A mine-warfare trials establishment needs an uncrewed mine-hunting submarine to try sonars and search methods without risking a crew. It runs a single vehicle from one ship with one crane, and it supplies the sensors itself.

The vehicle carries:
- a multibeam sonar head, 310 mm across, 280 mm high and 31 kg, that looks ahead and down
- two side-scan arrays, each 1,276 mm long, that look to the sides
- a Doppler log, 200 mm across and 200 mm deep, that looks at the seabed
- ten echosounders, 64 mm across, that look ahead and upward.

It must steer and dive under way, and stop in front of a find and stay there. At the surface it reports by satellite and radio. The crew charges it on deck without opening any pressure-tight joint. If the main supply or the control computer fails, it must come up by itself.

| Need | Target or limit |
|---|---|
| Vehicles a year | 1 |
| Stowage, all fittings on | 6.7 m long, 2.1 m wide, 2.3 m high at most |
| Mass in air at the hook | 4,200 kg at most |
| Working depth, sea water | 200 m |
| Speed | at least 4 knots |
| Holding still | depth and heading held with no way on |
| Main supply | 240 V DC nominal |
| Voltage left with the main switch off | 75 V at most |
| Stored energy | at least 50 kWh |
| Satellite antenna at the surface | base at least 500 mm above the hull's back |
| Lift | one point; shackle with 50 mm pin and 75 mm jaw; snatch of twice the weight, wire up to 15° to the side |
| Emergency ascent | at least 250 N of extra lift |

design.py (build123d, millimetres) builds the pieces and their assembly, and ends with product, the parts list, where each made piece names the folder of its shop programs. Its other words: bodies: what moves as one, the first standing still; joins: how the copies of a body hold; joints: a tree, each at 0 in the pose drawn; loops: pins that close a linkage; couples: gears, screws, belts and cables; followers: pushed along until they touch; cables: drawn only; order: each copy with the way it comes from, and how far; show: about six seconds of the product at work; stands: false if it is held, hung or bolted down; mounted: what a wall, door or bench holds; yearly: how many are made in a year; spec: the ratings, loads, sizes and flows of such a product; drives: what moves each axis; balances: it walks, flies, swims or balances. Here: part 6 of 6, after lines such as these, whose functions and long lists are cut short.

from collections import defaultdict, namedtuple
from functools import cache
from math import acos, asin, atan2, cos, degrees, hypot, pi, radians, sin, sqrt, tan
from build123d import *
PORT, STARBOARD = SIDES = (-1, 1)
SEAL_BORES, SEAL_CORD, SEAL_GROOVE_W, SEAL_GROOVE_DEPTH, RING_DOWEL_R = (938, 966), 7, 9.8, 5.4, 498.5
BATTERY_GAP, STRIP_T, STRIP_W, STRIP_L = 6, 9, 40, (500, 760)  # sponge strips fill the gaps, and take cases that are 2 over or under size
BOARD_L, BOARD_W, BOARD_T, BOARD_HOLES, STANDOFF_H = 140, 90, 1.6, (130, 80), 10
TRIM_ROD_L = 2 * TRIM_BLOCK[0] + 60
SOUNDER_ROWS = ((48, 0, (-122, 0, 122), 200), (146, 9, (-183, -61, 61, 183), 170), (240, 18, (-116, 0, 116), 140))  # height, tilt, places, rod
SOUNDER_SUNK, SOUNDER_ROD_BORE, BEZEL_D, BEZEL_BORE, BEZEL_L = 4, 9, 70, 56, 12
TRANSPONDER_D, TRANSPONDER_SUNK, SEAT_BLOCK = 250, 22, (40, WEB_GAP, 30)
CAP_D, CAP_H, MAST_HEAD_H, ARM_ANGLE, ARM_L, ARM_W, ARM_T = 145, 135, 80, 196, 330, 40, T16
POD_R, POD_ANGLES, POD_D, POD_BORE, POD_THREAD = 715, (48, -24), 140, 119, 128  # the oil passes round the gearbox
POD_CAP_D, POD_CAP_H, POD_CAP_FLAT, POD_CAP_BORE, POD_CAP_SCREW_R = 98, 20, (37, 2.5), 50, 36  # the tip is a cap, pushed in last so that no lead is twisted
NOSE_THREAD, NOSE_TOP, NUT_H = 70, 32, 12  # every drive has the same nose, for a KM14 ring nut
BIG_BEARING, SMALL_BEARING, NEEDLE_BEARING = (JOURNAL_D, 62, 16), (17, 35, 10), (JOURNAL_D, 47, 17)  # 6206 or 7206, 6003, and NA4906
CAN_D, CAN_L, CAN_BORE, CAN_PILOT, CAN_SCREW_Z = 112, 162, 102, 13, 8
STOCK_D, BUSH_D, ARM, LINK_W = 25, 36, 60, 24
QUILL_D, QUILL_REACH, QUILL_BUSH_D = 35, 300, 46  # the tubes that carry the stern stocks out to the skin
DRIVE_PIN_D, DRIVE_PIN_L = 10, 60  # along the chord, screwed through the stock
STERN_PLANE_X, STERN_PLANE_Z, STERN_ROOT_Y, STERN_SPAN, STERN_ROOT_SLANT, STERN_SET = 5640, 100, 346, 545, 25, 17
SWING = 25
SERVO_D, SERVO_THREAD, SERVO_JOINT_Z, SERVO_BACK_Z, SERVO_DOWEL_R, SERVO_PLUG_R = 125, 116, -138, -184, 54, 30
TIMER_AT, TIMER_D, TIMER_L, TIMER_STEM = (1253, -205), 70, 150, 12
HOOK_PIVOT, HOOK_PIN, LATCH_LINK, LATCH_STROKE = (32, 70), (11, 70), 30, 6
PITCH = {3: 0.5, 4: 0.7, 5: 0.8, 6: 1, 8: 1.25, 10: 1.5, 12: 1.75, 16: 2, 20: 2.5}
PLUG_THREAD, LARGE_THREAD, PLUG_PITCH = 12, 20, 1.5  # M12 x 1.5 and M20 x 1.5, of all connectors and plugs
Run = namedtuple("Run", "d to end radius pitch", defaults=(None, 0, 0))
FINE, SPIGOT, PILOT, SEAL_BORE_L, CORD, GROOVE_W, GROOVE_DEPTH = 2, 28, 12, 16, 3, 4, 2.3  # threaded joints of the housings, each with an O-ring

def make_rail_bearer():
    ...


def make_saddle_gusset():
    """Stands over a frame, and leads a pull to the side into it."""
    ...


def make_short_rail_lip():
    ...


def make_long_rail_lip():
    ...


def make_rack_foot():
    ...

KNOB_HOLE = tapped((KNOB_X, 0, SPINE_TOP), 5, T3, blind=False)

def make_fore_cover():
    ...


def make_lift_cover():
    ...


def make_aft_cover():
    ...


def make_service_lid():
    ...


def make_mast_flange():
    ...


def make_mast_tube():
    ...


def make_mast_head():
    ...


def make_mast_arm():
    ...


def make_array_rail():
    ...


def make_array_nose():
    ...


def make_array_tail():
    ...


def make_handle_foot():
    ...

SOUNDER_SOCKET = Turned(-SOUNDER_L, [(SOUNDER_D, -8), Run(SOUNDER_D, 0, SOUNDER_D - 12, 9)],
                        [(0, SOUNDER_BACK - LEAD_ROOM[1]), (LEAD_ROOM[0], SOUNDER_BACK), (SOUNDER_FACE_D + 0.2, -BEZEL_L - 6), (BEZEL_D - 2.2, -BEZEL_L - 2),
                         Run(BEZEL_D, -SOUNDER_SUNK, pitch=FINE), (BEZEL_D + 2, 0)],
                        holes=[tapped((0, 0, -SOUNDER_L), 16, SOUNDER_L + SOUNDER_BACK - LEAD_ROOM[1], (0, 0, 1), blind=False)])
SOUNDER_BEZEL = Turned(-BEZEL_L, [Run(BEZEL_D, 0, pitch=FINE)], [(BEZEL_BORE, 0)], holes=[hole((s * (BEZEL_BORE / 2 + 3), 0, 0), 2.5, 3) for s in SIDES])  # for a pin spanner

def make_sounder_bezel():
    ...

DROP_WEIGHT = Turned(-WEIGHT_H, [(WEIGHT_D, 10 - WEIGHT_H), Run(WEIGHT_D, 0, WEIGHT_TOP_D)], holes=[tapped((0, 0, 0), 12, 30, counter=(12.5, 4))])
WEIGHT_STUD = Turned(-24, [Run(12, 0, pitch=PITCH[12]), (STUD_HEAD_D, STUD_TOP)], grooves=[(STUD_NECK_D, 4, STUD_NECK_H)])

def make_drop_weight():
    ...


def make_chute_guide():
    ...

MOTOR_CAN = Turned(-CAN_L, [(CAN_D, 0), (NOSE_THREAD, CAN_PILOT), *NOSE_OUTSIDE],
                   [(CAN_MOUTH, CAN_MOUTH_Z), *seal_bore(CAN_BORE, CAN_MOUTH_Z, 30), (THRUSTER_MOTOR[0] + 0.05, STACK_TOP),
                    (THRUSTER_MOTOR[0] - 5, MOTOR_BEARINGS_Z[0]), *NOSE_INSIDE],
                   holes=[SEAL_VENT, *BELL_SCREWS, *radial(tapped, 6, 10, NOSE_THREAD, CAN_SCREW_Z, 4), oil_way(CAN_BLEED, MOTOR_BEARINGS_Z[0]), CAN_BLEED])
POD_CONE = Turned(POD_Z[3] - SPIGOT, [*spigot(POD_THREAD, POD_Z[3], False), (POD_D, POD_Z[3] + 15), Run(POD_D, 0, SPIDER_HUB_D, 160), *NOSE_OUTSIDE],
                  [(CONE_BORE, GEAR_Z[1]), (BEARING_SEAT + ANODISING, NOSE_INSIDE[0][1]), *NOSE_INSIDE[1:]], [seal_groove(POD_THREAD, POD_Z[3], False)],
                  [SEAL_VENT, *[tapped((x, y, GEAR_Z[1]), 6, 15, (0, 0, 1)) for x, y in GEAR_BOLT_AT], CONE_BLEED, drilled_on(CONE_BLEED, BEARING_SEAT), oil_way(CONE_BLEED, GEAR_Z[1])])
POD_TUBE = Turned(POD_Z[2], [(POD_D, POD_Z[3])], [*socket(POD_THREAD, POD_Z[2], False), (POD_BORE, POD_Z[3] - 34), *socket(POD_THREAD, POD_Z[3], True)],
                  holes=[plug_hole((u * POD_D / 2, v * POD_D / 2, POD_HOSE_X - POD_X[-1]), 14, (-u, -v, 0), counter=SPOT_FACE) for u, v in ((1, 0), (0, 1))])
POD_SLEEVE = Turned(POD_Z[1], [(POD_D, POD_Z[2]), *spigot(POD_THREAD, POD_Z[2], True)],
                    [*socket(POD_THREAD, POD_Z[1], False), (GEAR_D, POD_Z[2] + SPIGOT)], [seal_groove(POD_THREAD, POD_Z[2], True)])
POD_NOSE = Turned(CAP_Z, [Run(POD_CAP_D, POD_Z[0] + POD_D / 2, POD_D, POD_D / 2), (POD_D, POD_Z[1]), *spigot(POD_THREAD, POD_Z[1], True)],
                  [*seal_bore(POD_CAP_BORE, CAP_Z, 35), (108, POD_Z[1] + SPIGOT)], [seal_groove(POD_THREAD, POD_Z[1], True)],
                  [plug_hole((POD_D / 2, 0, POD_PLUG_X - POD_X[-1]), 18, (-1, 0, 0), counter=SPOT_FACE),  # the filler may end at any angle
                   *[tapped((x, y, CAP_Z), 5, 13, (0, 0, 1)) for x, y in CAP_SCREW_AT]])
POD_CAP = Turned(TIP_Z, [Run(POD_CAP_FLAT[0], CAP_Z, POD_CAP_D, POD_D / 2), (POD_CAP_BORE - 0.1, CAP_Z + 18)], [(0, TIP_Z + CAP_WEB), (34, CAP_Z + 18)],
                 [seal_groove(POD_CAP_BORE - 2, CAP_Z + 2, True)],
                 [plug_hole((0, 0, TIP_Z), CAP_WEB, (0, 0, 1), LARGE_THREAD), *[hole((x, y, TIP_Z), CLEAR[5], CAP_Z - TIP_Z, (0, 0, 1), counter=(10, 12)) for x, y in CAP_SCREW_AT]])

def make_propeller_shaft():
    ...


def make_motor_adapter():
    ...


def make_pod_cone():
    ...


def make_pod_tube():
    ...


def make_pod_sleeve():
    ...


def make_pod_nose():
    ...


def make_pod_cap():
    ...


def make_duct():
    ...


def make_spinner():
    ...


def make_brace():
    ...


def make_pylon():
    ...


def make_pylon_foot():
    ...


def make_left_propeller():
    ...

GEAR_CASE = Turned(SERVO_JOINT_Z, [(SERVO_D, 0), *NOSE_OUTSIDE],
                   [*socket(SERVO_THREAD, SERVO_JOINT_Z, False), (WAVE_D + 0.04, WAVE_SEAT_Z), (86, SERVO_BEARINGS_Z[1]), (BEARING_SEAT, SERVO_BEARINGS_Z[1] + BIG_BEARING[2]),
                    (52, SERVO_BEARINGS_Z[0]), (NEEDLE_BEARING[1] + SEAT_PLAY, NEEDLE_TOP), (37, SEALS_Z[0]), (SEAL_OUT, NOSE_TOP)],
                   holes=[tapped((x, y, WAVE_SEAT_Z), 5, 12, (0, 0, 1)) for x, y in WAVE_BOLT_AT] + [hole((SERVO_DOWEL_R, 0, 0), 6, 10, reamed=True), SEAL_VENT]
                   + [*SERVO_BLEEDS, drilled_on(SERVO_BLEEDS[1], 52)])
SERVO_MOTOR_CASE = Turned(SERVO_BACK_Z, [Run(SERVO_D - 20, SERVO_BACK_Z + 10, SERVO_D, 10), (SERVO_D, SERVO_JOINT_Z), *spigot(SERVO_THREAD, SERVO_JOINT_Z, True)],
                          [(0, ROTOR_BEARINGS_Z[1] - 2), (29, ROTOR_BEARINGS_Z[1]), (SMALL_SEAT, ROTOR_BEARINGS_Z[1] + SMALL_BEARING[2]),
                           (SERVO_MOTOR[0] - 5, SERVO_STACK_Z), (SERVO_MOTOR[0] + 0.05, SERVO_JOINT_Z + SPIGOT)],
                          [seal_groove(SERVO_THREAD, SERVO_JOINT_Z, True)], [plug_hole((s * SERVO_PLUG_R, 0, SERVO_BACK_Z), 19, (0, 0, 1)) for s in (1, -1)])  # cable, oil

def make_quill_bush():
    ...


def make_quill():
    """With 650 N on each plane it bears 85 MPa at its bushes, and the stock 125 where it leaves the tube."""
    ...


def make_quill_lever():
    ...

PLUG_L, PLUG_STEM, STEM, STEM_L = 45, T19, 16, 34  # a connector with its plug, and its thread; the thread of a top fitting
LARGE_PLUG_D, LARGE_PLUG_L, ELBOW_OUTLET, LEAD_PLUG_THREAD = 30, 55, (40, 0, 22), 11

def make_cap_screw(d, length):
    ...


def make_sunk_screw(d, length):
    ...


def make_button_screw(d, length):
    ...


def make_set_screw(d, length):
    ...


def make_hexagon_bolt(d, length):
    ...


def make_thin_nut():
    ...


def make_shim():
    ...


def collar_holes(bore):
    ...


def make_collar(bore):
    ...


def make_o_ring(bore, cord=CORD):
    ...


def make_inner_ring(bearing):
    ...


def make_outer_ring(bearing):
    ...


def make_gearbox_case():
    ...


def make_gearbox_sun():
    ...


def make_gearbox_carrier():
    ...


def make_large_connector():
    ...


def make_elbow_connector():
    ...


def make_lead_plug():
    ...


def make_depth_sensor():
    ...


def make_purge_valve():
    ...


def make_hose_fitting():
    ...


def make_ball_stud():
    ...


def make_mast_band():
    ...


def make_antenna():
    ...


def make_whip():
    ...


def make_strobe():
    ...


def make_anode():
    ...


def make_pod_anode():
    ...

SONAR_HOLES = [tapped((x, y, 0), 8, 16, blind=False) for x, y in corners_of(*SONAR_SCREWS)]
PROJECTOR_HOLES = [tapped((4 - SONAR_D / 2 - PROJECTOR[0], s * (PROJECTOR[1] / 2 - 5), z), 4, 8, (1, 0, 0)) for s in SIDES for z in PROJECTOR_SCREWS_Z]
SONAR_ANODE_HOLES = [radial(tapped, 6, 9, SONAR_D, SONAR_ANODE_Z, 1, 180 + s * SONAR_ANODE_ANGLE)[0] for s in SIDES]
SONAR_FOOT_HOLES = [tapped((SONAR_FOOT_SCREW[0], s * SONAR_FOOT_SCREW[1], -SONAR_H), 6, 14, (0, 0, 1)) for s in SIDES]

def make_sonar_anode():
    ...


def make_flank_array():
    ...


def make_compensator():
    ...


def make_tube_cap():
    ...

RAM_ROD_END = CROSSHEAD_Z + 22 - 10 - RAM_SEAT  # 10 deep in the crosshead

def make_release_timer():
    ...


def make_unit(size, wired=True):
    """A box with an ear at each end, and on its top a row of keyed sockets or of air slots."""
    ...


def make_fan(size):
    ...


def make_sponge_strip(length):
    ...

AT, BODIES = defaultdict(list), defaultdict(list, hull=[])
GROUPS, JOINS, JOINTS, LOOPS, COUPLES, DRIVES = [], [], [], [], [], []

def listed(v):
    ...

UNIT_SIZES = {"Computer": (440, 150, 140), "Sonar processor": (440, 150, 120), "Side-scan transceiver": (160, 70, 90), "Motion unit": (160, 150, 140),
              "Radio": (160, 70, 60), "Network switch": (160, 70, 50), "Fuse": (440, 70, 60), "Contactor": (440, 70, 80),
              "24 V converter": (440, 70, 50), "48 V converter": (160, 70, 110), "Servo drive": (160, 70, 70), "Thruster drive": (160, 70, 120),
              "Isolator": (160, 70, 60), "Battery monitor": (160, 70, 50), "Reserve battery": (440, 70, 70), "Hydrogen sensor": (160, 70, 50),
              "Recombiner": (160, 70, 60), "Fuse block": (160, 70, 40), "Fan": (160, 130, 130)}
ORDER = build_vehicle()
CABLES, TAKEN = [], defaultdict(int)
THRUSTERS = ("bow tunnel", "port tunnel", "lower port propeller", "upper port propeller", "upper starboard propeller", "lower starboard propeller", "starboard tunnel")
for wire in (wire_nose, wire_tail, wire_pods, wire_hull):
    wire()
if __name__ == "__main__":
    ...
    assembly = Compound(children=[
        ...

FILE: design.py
        *[at * make_button_screw(6, 12) for at in AT["Cover screw"]],  # Cover screw
        *[at * make_fore_cover() for at in AT["Fore cover"]],  # Fore cover
        *[at * make_lift_cover() for at in AT["Lift cover"]],  # Lift cover
        *[at * make_aft_cover() for at in AT["Aft cover"]],  # Aft cover
        *[at * make_mast_flange() for at in AT["Mast flange"]],  # Mast flange
        *[at * make_mast_tube() for at in AT["Mast tube"]],  # Mast tube
        *[at * make_mast_head() for at in AT["Mast head"]],  # Mast head
        *[at * make_mast_arm() for at in AT["Mast arm"]],  # Mast arm
        *[at * make_antenna() for at in AT["Antenna"]],  # Antenna
        *[at * make_strobe() for at in AT["Strobe"]],  # Strobe
        *[at * make_whip() for at in AT["Whip"]],  # Whip
        *[at * make_array_rail() for at in AT["Array rail"]],  # Array rail
        *[at * make_flank_array() for at in AT["Flank array"]],  # Flank array
        *[at * make_array_nose() for at in AT["Array nose"]],  # Array nose
        *[at * make_cap_screw(8, 30) for at in AT["Cap screw M8x30"]],  # Cap screw M8x30
        *[at * make_array_tail() for at in AT["Array tail"]],  # Array tail
        *[at * make_anode() for at in AT["Anode"]],  # Anode
        *[at * make_propeller_shaft() for at in AT["Propeller shaft"]],  # Propeller shaft
        *[at * make_inner_ring(BIG_BEARING) for at in AT["7206 inner ring"]],  # 7206 inner ring
        *[at * make_outer_ring(BIG_BEARING) for at in AT["7206 outer ring"]],  # 7206 outer ring
        *[at * make_pod_cone() for at in AT["Pod cone"]],  # Pod cone
        *[at * make_o_ring(POD_THREAD - CORD) for at in AT["Pod O-ring"]],  # Pod O-ring
        *[at * make_gearbox_case() for at in AT["Gearbox case"]],  # Gearbox case
        *[at * make_gearbox_sun() for at in AT["Gearbox sun"]],  # Gearbox sun
        *[at * make_gearbox_carrier() for at in AT["Gearbox carrier"]],  # Gearbox carrier
        *[at * make_motor_adapter() for at in AT["Motor adapter"]],  # Motor adapter
        *[at * make_cap_screw(6, 140) for at in AT["Cap screw M6x140"]],  # Cap screw M6x140
        *[at * make_pylon_foot() for at in AT["Pylon foot"]],  # Pylon foot
        *[at * make_pylon() for at in AT["Pylon"]],  # Pylon
        *[at * make_pod_tube() for at in AT["Pod tube"]],  # Pod tube
        *[at * make_pod_sleeve() for at in AT["Pod sleeve"]],  # Pod sleeve
        *[at * make_pod_nose() for at in AT["Pod nose"]],  # Pod nose
        *[at * make_hose_fitting() for at in AT["Hose fitting"]],  # Hose fitting
        *[at * make_duct() for at in AT["Duct"]],  # Duct
        *[at * make_left_propeller() for at in AT["Left propeller"]],  # Left propeller
        *[at * make_hexagon_bolt(12, 30) for at in AT["Bolt M12x30"]],  # Bolt M12x30
        *[at * make_brace() for at in AT["Brace"]],  # Brace
        *[at * make_sunk_screw(8, 35) for at in AT["Brace screw"]],  # Brace screw
        *[at * make_compensator() for at in AT["Compensator"]],  # Compensator
        *[at * make_set_screw(6, 10) for at in AT["Clamp screw"]],  # Clamp screw
        *[at * make_drop_weight() for at in AT["Drop weight"]],  # Drop weight
        *[at * make_large_connector() for at in AT["Large connector"]],  # Large connector
        *[at * make_elbow_connector() for at in AT["Elbow connector"]],  # Elbow connector
        *[at * make_purge_valve() for at in AT["Purge valve"]],  # Purge valve
        *[at * make_depth_sensor() for at in AT["Depth sensor"]],  # Depth sensor
        *[at * make_service_lid() for at in AT["Service lid"]],  # Service lid
        *[at * make_sponge_strip(STRIP_L[0]) for at in AT["Short sponge strip"]],  # Short sponge strip
        *[at * make_sponge_strip(STRIP_L[1]) for at in AT["Long sponge strip"]],  # Long sponge strip
        *[at * make_unit(UNIT_SIZES["Isolator"]) for at in AT["Isolator"]],  # Isolator
        *[at * make_unit(UNIT_SIZES["Battery monitor"]) for at in AT["Battery monitor"]],  # Battery monitor
        *[at * make_unit(UNIT_SIZES["Reserve battery"]) for at in AT["Reserve battery"]],  # Reserve battery
        *[at * make_unit(UNIT_SIZES["Hydrogen sensor"]) for at in AT["Hydrogen sensor"]],  # Hydrogen sensor
        *[at * make_unit(UNIT_SIZES["Recombiner"], False) for at in AT["Recombiner"]],  # Recombiner
        *[at * make_fan(UNIT_SIZES["Fan"]) for at in AT["Fan"]],  # Fan
        *[at * make_sunk_screw(5, 16) for at in AT["Bell screw"]],  # Bell screw
        *[at * make_sunk_screw(6, 30) for at in AT["Adapter screw"]],  # Adapter screw
        *[at * make_shim() for at in AT["Shim"]],  # Shim
        *[at * make_inner_ring(NEEDLE_BEARING) for at in AT["NA4906 inner ring"]],  # NA4906 inner ring
        *[at * make_outer_ring(NEEDLE_BEARING) for at in AT["NA4906 outer ring"]],  # NA4906 outer ring
        *[at * make_quill() for at in AT["Quill"]],  # Quill
        *[at * make_quill_lever() for at in AT["Quill lever"]],  # Quill lever
        *[at * make_quill_bush() for at in AT["Quill bush"]],  # Quill bush
        *[at * make_collar(QUILL_D) for at in AT["Quill collar"]],  # Quill collar
        *[at * make_cap_screw(8, 35) for at in AT["Cap screw M8x35"]],  # Cap screw M8x35
        *[at * make_set_screw(DRIVE_PIN_D, DRIVE_PIN_L) for at in AT["Drive pin"]],  # Drive pin
        *[at * make_thin_nut() for at in AT["Thin nut"]],  # Thin nut
        *[at * make_sounder_bezel() for at in AT["Sounder bezel"]],  # Sounder bezel
        *[at * make_handle_foot() for at in AT["Handle foot"]],  # Handle foot
        *[at * make_sonar_anode() for at in AT["Sonar anode"]],  # Sonar anode
        *[at * make_tube_cap() for at in AT["Tube cap"]],  # Tube cap
        *[at * make_saddle_gusset() for at in AT["Saddle gusset"]],  # Saddle gusset
        *[at * make_rail_bearer() for at in AT["Rail bearer"]],  # Rail bearer
        *[at * make_short_rail_lip() for at in AT["Short rail lip"]],  # Short rail lip
        *[at * make_long_rail_lip() for at in AT["Long rail lip"]],  # Long rail lip
        *[at * make_rack_foot() for at in AT["Rack foot"]],  # Rack foot
        *[at * make_unit(UNIT_SIZES["Fuse block"]) for at in AT["Fuse block"]],  # Fuse block
        *[at * make_chute_guide() for at in AT["Chute guide"]],  # Chute guide
        *[at * make_release_timer() for at in AT["Release timer"]],  # Release timer
        *[at * make_pod_cap() for at in AT["Pod cap"]],  # Pod cap
        *[at * make_o_ring(POD_CAP_BORE - 2 - CORD) for at in AT["Cap O-ring"]],  # Cap O-ring
        *[at * make_lead_plug() for at in AT["Lead plug"]],  # Lead plug
        *[at * make_cap_screw(5, 16) for at in AT["Cap screw M5x16"]],  # Cap screw M5x16
        *[at * make_cap_screw(6, 25) for at in AT["Cap screw M6x25"]],  # Cap screw M6x25
        *[at * make_pod_anode() for at in AT["Pod anode"]],  # Pod anode
        *[at * make_spinner() for at in AT["Hub anode"]],  # Hub anode
        *[at * make_ball_stud() for at in AT["Ball stud"]],  # Ball stud
        *[at * make_mast_band() for at in AT["Mast band"]],  # Mast band
    ])

# ---------------------------------------------------------------- product

YELLOW, BLACK, WHITE = "#f5d90a paint", "black paint", "white plastic"
PLATE_ALLOY, STRONG_ALLOY, STAINLESS = "aluminium 5052-H32", "aluminium 6061-T6", "stainless steel 316"

MADE = {
    (PLATE_ALLOY, YELLOW): ["Thruster pad", "Saddle", "Saddle gusset", "Spine rib", "Low rib", "Mast cover", "Fore cover", "Lift cover", "Aft cover", "Mast flange", "Mast arm",
                            "Port nose", "Starboard nose", "Port barrel", "Starboard barrel", "Hatch", "Service lid", "Tail", "Pylon", "Pylon foot", "Spider", "Small spider", "Bow tunnel", "Aft tunnel"],
    (PLATE_ALLOY, "aluminium"): ["Rack floor", "Rack end", "Rack shelf", "Rack deck", "Keeper", "End rib", "Keel plate", "Half rib", "Sonar bracket", "Log plate", "Bow cheek",
                                 "Upper deck", "Lower deck", "Tail strut", "Stern cheek", "Handle foot", "Rail bearer"],
    (PLATE_ALLOY, BLACK): ["Band lug", "Tapped lug", "Lug gusset", "Tube clamp", "Handle"],
    (STRONG_ALLOY, YELLOW): ["Socket ring", "Spigot ring", "Closure ring", "Dome", "Connector plate", "Fore shell", "Keel shell", "Port shell", "Starboard shell", "Aft shell", "Hull frame",
                          "Hull boss", "Connector boss", "Mast tube", "Mast head", "Array rail", "Pod cone", "Pod tube", "Pod sleeve", "Pod nose", "Pod cap", "Duct"],
    (STRONG_ALLOY, BLACK): ["Band"],
    (STRONG_ALLOY, "dark grey anodised aluminium"): ["Motor can", "Motor bell", "Spinner", "Gear case", "Servo motor case"],
    (STRONG_ALLOY, "aluminium"): ["Short rail", "Long rail", "Longeron", "Seat block", "Spine block", "Chute", "Motor adapter", "Servo web", "Fore spar", "Aft spar",
                                  "Short rail lip", "Long rail lip", "Rack foot"],
    (STAINLESS, "stainless steel"): ["Lifting eye", "Motor shaft", "Propeller shaft", "Output shaft", "Rotor shaft", "Brace", "Lever", "Crank", "Bow stock",
                                     "Stern stock", "Quill", "Quill lever", "Rudder stock", "Mid spar", "Hook", "Latch link", "Crosshead", "Weight stud"],
    ("mild steel S235", "zinc steel"): ["Trim weight"],
    ("mild steel S235", YELLOW): ["Drop weight"],
    ("phosphor bronze", "#4a3a26 bronze"): ["Right propeller", "Left propeller", "Small propeller", "Plane link", "Rudder link"],
    ("ABS", YELLOW): ["Plane", "Stern plane", "Fin", "Rudder"],
    ("ASA", YELLOW): ["Spine nose", "Array nose", "Array tail", "Port cheek", "Starboard cheek", "Root stub"],
    ("PVC", "#4b2e22 plastic"): ["Sounder socket"],
    ("PVC", "grey plastic"): ["Sounder carrier", "Chute guide"],
    ("acetal (POM)", WHITE): ["Bush", "Quill bush"],
    ("acetal (POM)", "black plastic"): ["Sounder bezel"],
    ("foam", "orange plastic"): ["Foam block", "Foam slab", "Foam bar", "Nose foam", "Tail foam"],
    ("FR4", "green"): ["Safety board", "Ping board"]}
SCREWED = {"Motor can": MOTOR_CAN, "Pod cone": POD_CONE, "Pod tube": POD_TUBE, "Pod sleeve": POD_SLEEVE, "Pod nose": POD_NOSE, "Pod cap": POD_CAP,
           "Gear case": GEAR_CASE, "Servo motor case": SERVO_MOTOR_CASE, "Drop weight": DROP_WEIGHT, "Weight stud": WEIGHT_STUD,
           "Sounder socket": SOUNDER_SOCKET, "Sounder bezel": SOUNDER_BEZEL}


def thread(male, d, pitch, start, end, x=0, y=0):
    return {"male": male, "d": d, "pitch": pitch, "from": [x, y, start], "to": [x, y, end]}


def threaded_runs(piece):
    """Whether it is male, the run, and where that starts."""
    for male, runs in ((True, piece.outside), (False, piece.inside)):
        runs = [Run(*run) for run in runs]
        yield from ((male, run, start) for run, start in zip(runs, [piece.start] + [run.to for run in runs]) if run.pitch)


def hole_threads(holes):
    return [{"male": False, "d": h.d, "pitch": h.pitch, "from": listed(h.at), "to": listed(h.at + h.along * h.depth)} for h in holes if h.pitch]


def stem(length=STEM_L, d=STEM):
    return [thread(True, d, PLUG_PITCH if d in (PLUG_THREAD, LARGE_THREAD) else PITCH[d], 0, -length)]


def bought(name, material, finish, grams, threads=None):
    return {"bought": name, "material": material, "finish": finish, "grams": grams, **({"threads": threads} if threads else {})}


PIECES = {name: {"folder": name.lower().replace(" ", "_"), "material": material, "finish": finish} for (material, finish), names in MADE.items() for name in names}
for name, piece in SCREWED.items():
    PIECES[name]["threads"] = [thread(male, run.d, run.pitch, start, run.to) for male, run, start in threaded_runs(piece)] + hole_threads(piece.holes)

SERIES = {"Cap screw": "ISO4762 ", "Bolt": "ISO4017 ", "Nut": "ISO4032 ", "Dowel": "ISO2338 "}
FASTENERS = {name: standard + name.split()[-1] for name in AT for kind, standard in SERIES.items() if name.startswith(kind + " ")} | {
    "Skin screw": "ISO10642 M6x20", "Brace screw": "ISO10642 M8x35", "Cover screw": "ISO7380 M6x12", "Hatch screw": "ISO7380 M4x6", "Clamp screw": "ISO4026 M6x10",
    "Collar screw": "ISO4026 M8x8", "Board screw": "ISO7045 M3x6", "Trim rod": f"ROD M16x{TRIM_ROD_L}",
    "Bell screw": "ISO10642 M5x16", "Adapter screw": "ISO10642 M6x30"}
PIECES |= {name: {"bought": size, "material": STAINLESS, "finish": "stainless steel"} for name, size in FASTENERS.items()}
PIECES |= {name: {"bought": size} for name, size in {
    "6003 inner ring": "BEARING 6003", "6003 outer ring": "BEARING 6003",
    "Inner hull O-ring": f"ORING {SEAL_BORES[0]}x{SEAL_CORD}", "Outer hull O-ring": f"ORING {SEAL_BORES[1]}x{SEAL_CORD}",
    "Cap O-ring": f"ORING {POD_CAP_BORE - 2 - CORD}x{CORD}",
    "Motor O-ring": f"ORING {CAN_BORE - 2 - CORD}x{CORD}", "Pod O-ring": f"ORING {POD_THREAD - CORD}x{CORD}", "Servo O-ring": f"ORING {SERVO_THREAD - CORD}x{CORD}"}.items()}
for name, parts in {  # units with a moving part: piece, material, finish, grams
    "deep groove ball bearing 6206, 30 x 62 x 16": [("6206 inner ring", "bearing steel", "bright steel", 60), ("6206 outer ring", "bearing steel", "bright steel", 140)],
    "angular contact ball bearing 7206, 30 x 62 x 16": [("7206 inner ring", "bearing steel", "bright steel", 60), ("7206 outer ring", "bearing steel", "bright steel", 140)],
    "needle roller bearing NA4906, 30 x 47 x 17": [("NA4906 inner ring", "bearing steel", "bright steel", 35), ("NA4906 outer ring", "bearing steel", "bright steel", 70)],
    "frameless brushless motor 100 x 80, bore 40, 240 V, 12 N m, 3600 rpm, Hall sensors":
        [("Thruster stator", "laminated silicon steel", "copper", 2300), ("Thruster rotor", "steel ring with neodymium magnets", "nickel", 1850)],
    "frameless torque motor 85 x 23, bore 51, 48 V, 2.4 N m":
        [("Servo stator", "laminated silicon steel", "copper", 460), ("Servo rotor", "steel ring with neodymium magnets", "nickel", 191)],
    "planetary gearbox 115, 3 to 1, 115 N m, hollow shafts":
        [("Gearbox case", "alloy steel", "grey steel", 3400), ("Gearbox sun", "alloy steel", "bright steel", 520), ("Gearbox carrier", "alloy steel", "bright steel", 1700)],
    "strain wave reducer, size 32 cup set with keyed hub, 100 to 1, 137 N m":
        [("Circular spline", "cast iron", "grey steel", 445), ("Flexspline", "alloy steel", "bright steel", 178), ("Wave generator", "bearing steel", "bright steel", 267)],
    "multi-turn absolute kit encoder 44, bore 20, 5 V": [("Encoder ring", "steel", "black", 40), ("Encoder reader", "glass-epoxy board", "green", 8)],
    "subsea linear actuator 24 V 20 W, 1500 N, 6 mm/s, self-locking, with end switches": [("Latch ram", STAINLESS, "stainless steel", 1300), ("Latch ram rod", STAINLESS, "stainless steel", 40)],
}.items():
    PIECES |= {piece: bought(name, *more) for piece, *more in parts}
PIECES["Latch ram"]["threads"], PIECES["Latch ram rod"]["threads"] = stem(SEAT_BLOCK[2] - 2), [thread(True, 6, 1, RAM_ROD_END + 10, RAM_ROD_END)]
PIECES |= {
    "Ring nut": bought("lock nut KM14, M70 x 2, stainless", STAINLESS, "stainless steel", 240, [thread(False, NOSE_THREAD, FINE, 0, NUT_H)]),
    "Collar": bought("shaft collar DIN705 A 25, A4", STAINLESS, "stainless steel", 92, hole_threads(collar_holes(STOCK_D))),
    "Quill collar": bought("shaft collar DIN705 A 35, A4", STAINLESS, "stainless steel", 180, hole_threads(collar_holes(QUILL_D))),
    "Drive pin": bought("socket set screw DIN913 M10 x 60, A4", STAINLESS, "stainless steel", 30, stem(DRIVE_PIN_L, DRIVE_PIN_D)),
    "Thin nut": bought("thin nut DIN439 M16, A4", STAINLESS, "stainless steel", 20, [thread(False, 16, PITCH[16], 0, 8)]),
    **{f"Sounder rod {n}": bought(f"hollow threaded rod M16 x {n}, bore {SOUNDER_ROD_BORE}, A4", STAINLESS, "stainless steel", round(0.9 * n), stem(n)) for *_, n in SOUNDER_ROWS},
    "Shim": bought("shim ring DIN988 50 x 62 x 1", "spring steel", "bright steel", 8),
    **{f"{name} sponge strip": bought(f"self-adhesive EPDM sponge strip {STRIP_W} x {STRIP_T}, {n} long", "foam", "black rubber", n // 20) for name, n in zip(("Short", "Long"), STRIP_L)},
    "Shoulder screw": bought("shoulder screw 10 x 10, M8, ISO 7379, A4", STAINLESS, "stainless steel", 20, stem(13, 8)),
    "Crank washer": bought("large washer ISO7093 M10, 30 x 2.5, A4", STAINLESS, "stainless steel", 12),
    "Washer M6": bought("large washer ISO7093 M6, 18 x 1.6, A4", STAINLESS, "stainless steel", 2.8),
    "Washer M8": bought("washer ISO7089 M8, 16 x 1.6, A4", STAINLESS, "stainless steel", 1.8),
    "Screw plug": bought("screw plug DIN908 M12x1.5, anodised aluminium, with seal", "aluminium", "aluminium", 5, stem(12, PLUG_THREAD)),
    "Hose fitting": bought("hose fitting M12x1.5 for 8 mm hose", STAINLESS, "stainless steel", 25, stem(12, PLUG_THREAD)),
    "Standoff": bought("board standoff M3 x 10 with stud, brass", "brass", "brass", 2.2, stem(6, 3) + [thread(False, 3, 0.5, STANDOFF_H, 4)]),
    "Key 8x32": bought("parallel key DIN6885 A 8 x 7 x 32, A4", STAINLESS, "stainless steel", 13),
    "Key 5x16": bought("parallel key DIN6885 A 5 x 5 x 16, A4", STAINLESS, "stainless steel", 3),
    "Shaft seal": bought("rotary shaft seal 28 x 40 x 7, type A, nbr", "rubber", "black rubber", 10),
    "Tunnel grommet": bought("split grommet, hole 34, wall 3, bore 14, CR", "rubber CR", "black rubber", 9),
    "Skin grommet": bought("split grommet, hole 24, wall 5, bore 8, CR", "rubber CR", "black rubber", 6),
    # What screws into the pressure hull is anodised aluminium or titanium in an insulating sleeve, so that no couple pits the seal faces
    "Connector": bought("underwater bulkhead connector M12x1.5, hard anodised, with keyed plug, 600 V 25 A, 300 bar", "aluminium", "black plastic", 40, stem(PLUG_STEM, PLUG_THREAD)),
    "Large connector": bought("underwater bulkhead connector M20x1.5, hard anodised, with keyed plug, 600 V 60 A and signal contacts, 300 bar", "aluminium", "black plastic", 110,
                              stem(PLUG_STEM, LARGE_THREAD)),
    "Elbow connector": bought("underwater bulkhead connector M20x1.5, hard anodised, with keyed swivel elbow plug, 600 V 60 A and signal contacts, 300 bar", "aluminium", "black plastic", 110,
                              stem(PLUG_STEM, LARGE_THREAD)),
    "Depth sensor": bought("bulkhead sea pressure sensor M12x1.5, 0 to 30 bar, 24 V, 4 to 20 mA", "titanium", "grey steel", 80, stem(PLUG_STEM, PLUG_THREAD)),
    "Purge valve": bought("self-sealing air coupling M20x1.5, hard anodised, with pressure cap, 300 bar", "aluminium", "aluminium", 70, stem(PLUG_STEM, LARGE_THREAD)),
    "Tow eye": bought("eye bolt DIN580 M16, 700 kg, A4", STAINLESS, "stainless steel", 273, stem(27)),
    "Ball stud": bought("ball-head stud M5, 20 x 50, A4", STAINLESS, "stainless steel", 48, stem(8, KNOB_HOLE.d)),
    "Mast band": bought("lined hose clip 60 x 12, A4", STAINLESS, "black paint", 25),
    "Stern buffer": bought("rubber buffer 56 x 65 with M16 stud", "steel and rubber", "black plastic", 260, stem(SEAT_BLOCK[2] - 2)),
    "Anode": bought("zinc anode 120 x 100 x 24", "zinc", "zinc", 1900),
    "Tip buffer": bought("rubber buffer 24 x 8 with M8 stud", "stainless steel and rubber", "dark grey plastic", 14, stem(16, 8)),
    "Compensator": bought("oil compensator 50 x 570, 0.5 bar", "aluminium", YELLOW, 1700),
    "Tube cap": bought("push-on rubber cap for 50 tube, vented, CR", "rubber CR", "black rubber", 30),
    "Small compensator": bought("screw-in oil compensator 56 x 80, 100 ml, 0.3 bar, M12x1.5, with filling valve", "aluminium and rubber", "black plastic", 190, stem(12, PLUG_THREAD)),
    "Lead plug": bought("inboard plug for a bulkhead connector, keyed, with M20x1.5 coupling nut, 600 V 60 A and signal contacts", "aluminium", "black plastic", 60,
                        [thread(False, LARGE_THREAD, PLUG_PITCH, 0, LEAD_PLUG_THREAD)]),
    "Pod anode": bought("zinc anode 100 x 50 x 15", "zinc", "zinc", 480),
    "Hub anode": bought("zinc propeller anode 70 x 65", "zinc", "zinc", 1100),
    "Release timer": bought("subsea dead-man release timer 70 x 150, 300 m, with its own lithium pack 24 V 3 Ah, pressure switch and 2 A output", "aluminium", "black paint", 950, stem(TIMER_STEM)),
    "Relief valve": bought("pressure relief valve M12x1.5, hard anodised, opens outward at 0.3 bar, holds 300 bar", "aluminium", "aluminium", 20, stem(12, PLUG_THREAD)),
    "Battery": bought("AGM lead-acid battery 12 V 250 Ah, L terminals with insulating caps", "lead in ABS", "dark grey plastic", 75000),
    "Leak probe": bought("leak probe, two electrodes, 5 V", "epoxy", "blue plastic", 8),
    "Echosounder": bought("echosounder 200 kHz, 24 V 2 W, with trigger input and echo envelope output on an 8 mm plug", "ceramic in polyurethane", "#b5453c plastic", 260),
    "Junction box": bought("oil-filled junction box, eleven glands", "PVC", "grey plastic", 1900),
    "Forward sonar": bought("forward-looking multibeam sonar head 240 kHz with projector, 24 V 50 W", "aluminium", "#33363a paint", 31000,
                            hole_threads(SONAR_HOLES + PROJECTOR_HOLES + SONAR_ANODE_HOLES + SONAR_FOOT_HOLES)),
    "Sonar anode": bought("zinc anode 44 x 22 x 6", "zinc", "zinc", 40),
    "Flank array": bought("side-scan sonar transducer 455 kHz, 1276 long", "ceramic in polyurethane", "black plastic", 11000),
    "Doppler log": bought("Doppler velocity log 300 kHz, 24 V 8 W", "aluminium", "black paint", 12000),
    "Transponder": bought("acoustic positioning transponder, 24 V 10 W", "bronze", "#3b302b paint", 7000, stem(SEAT_BLOCK[2])),
    "Modem": bought("acoustic modem with two heads, 24 V 20 W", "aluminium", "black paint", 1300, stem()),
    "Beacon": bought("emergency pinger with its own cell", "aluminium", YELLOW, 1100, stem()),
    "Key plug": bought("main switch and stop plug: a shorting plug with two loops in its socket, 24 V 5 A", "brass and neoprene", "black plastic", 500, stem()),
    "Aerial base": bought("stub aerial 2.4 GHz", "glass-epoxy", "black plastic", 220, stem()),
    "Antenna": bought("pressure-proof satellite antenna, 5 V 1 W", "glass-epoxy", WHITE, 1400, stem(22)),
    "Whip": bought("whip aerial UHF", "glass-epoxy", YELLOW, 50, stem(ARM_T, 8)),
    "Strobe": bought("recovery strobe 24 V 3 W, with standby cells and pressure switch", "polycarbonate", WHITE, 350, stem(ARM_T, 8)),
    "Computer": bought("rugged computer 24 V 60 W, with CAN, digital lines and analogue inputs", "aluminium", "black paint", 9000),
    "Sonar processor": bought("sonar processor 24 V 100 W", "aluminium", "blue paint", 8000),
    "Side-scan transceiver": bought("side-scan transceiver 24 V 30 W", "aluminium", "blue paint", 1200),
    "Motion unit": bought("fibre-optic motion unit, 24 V 15 W", "aluminium", "grey paint", 4500),
    "Radio": bought("radio modem and satellite receiver 24 V 15 W, reports its position by itself", "aluminium", "grey paint", 800),
    "Network switch": bought("network switch 24 V 6 W", "aluminium", "grey paint", 500),
    "Fuse": bought("fuse box 500 V DC, seven ways of 50 A and one of 10 A", "steel and copper", WHITE, 2200),
    "Isolator": bought("battery isolator: sealed contactor 350 A 450 V DC, coil 24 V 2 W, with a 300 A fuse and shrouded plugs", "steel and copper", "red plastic", 1100),
    "Battery monitor": bought("insulation and voltage monitor 300 V DC, with alarm contact", "ABS", "grey plastic", 400),
    "Reserve battery": bought("NiMH standby pack 24 V 9 Ah, with charger and 10 A fuse", "ABS", "blue plastic", 3700),
    "Fuse block": bought("fuse block 32 V DC, 40 A in, six ways for blade fuses of 1 to 7.5 A", "PBT and copper", "black plastic", 300),
    "Hydrogen sensor": bought("hydrogen sensor 0 to 4 %, 24 V, 4 to 20 mA", "ABS", "grey plastic", 300),
    "Recombiner": bought("palladium catalyst cartridge with flame screen, 20 litres of hydrogen an hour", "stainless steel and ceramic", "stainless steel", 700),
    "Fan": bought("brushless duct fan 120, 24 V 12 W, 300 m3/h", "PBT", "black plastic", 700),
    "Contactor": bought("contactor box: sealed two-pole contactor 350 A 450 V DC with precharge, coil 24 V 8 W, sealed charging relay 50 A, two fused taps", "steel and copper", "black plastic", 2800),
    "24 V converter": bought("DC converter 240 V to 24 V, 800 W", "aluminium", "aluminium", 1700),
    "48 V converter": bought("DC converter 240 V to 48 V, 1500 W", "aluminium", "aluminium", 2100),
    "Servo drive": bought("servo drive 48 V 15 A, 30 A peak, CAN", "aluminium", "black paint", 700),
    "Thruster drive": bought("brushless motor drive 240 V 25 A, 50 A peak, CAN", "aluminium", "black paint", 1600)}

MAIN = [name for name in THRUSTERS if name.endswith("propeller")]


def running(turns):
    """All four main propellers, at so many turns from the start."""
    return {name: 360 * turns * (PORT if "port" in name else STARBOARD) for name in MAIN}


product = {
    "name": "Redermor uncrewed mine-hunting submarine",
    "yearly": 1,
    "pieces": PIECES,
    "bodies": dict(BODIES),
    "joins": JOINS,
    "joints": JOINTS,
    "loops": LOOPS,
    "couples": COUPLES,
    "followers": [{"joint": "weight", "between": ["Weight stud-1", "Hook-1"], "toward": 1}],
    "drives": DRIVES,
    # 240 V, 116 A, 272 A at the peak of all drives: four racks of five batteries in series, each through its own 300 A fuse and isolator, so that no more than 60 V
    #   is left anywhere when it is off. Then the contactor, and the fuse box with a way for each of the seven thruster drives and for the 48 V converter.
    #   Each drive feeds one motor (21 A, 50 A peak) and reads its Hall sensors by one cable with 60 A plugs, through a closure or a boss of the middle section.
    # 48 V, 30 A: from its converter to the three servo drives; each feeds one servo's motor and reads its encoder by one cable.
    # 24 V, 33 A: from its converter, between the isolators and the contactor, by cables of 4 mm2 to the second and third fuse blocks, and through a fuse each to the safety board,
    #   the reserve battery's charger, both computers, the sonars' electronics, the switch and the three fans. The second computer feeds and reads motion unit, depth sensor,
    #   battery monitor and log, reads radio, transponder and modem, and commands the drives by CAN. The first computer picks, fires and reads each echosounder through the ping board.
    # Reserve, 24 V 9 Ah: the safety board switches it in only while the converter is dead, and cuts it off at 21 V. It closes the isolators at the start. By the first fuse block
    #   it keeps transponder, modem and radio alive, and the radio serves the antenna, the whips, the strobe and the stub aerial: 49 W at most, and 8 W on average for a day.
    # Deck, 24 V 3 A: two signal contacts of the charging socket feed the safety board too, so the vehicle starts and charges with a flat reserve.
    # Switch and stop: the plug on the nose has two loops. The first feeds the safety board, which holds the isolators shut: with the plug out, everything is off.
    #   The second feeds the contactor's coil and the latch ram. A deck plug has the first only: it can be charged and tried, but nothing turns and the weight stays locked.
    #   On a leak, overdepth (its own sensor), a lost heartbeat, the monitor's alarm or a dead supply, the board opens the contactor and drops the weight. No drive has a brake.
    #   Its logic, sensors, isolator coils, contactor coil, ram and recovery aids have a fuse each.
    # Release timer, 24 V 3 Ah, in its own bottle outside the hull: it passes the board's drive on to the ram. Under 3 m of water or more it runs the ram from its own pack
    #   once the board's pulses have stopped for 10 s, so a dead, shorted or flooded board drops the weight too.
    # Charging: by the socket under the spine's lid, with air blown through the two purge valves. At 1 % of hydrogen the board opens the charging relay;
    #   at 2 %, or with the batteries flat and no deck supply, the isolators too. The recombiners take what gas comes off while the hull is shut.
    "cables": CABLES,
    "order": ORDER,
    "show": [{"move": {"bow tunnel": 1080, "port tunnel": 1080, "starboard tunnel": -1080}, "seconds": 1, "steady": True},  # hovers
             {"move": {**running(3), "bow planes": -SWING, "stern planes": STERN_SET + SWING}, "seconds": 1.2, "steady": True},  # dives
             {"move": {**running(6), "bow planes": 0, "stern planes": STERN_SET, "rudder": SWING}, "seconds": 1.2, "steady": True},  # turns
             {"move": {**running(9), "bow planes": SWING, "stern planes": 0, "rudder": -SWING}, "seconds": 1.2, "steady": True},  # climbs
             {"move": {"release": LATCH_STROKE, "bow planes": 0, "rudder": 0}, "seconds": 1.2}],  # drops its weight to surface
    "balances": True,  # it swims; it floats upright by its low centre of gravity, with no balancing drive
    "stands": False,
    "mounted": ["Lifting eye-1"],  # it hangs from a crane's hook, or floats
    "spec": {"grams": 3800000, "size": [None, 6000, None], "volts": 240},
}
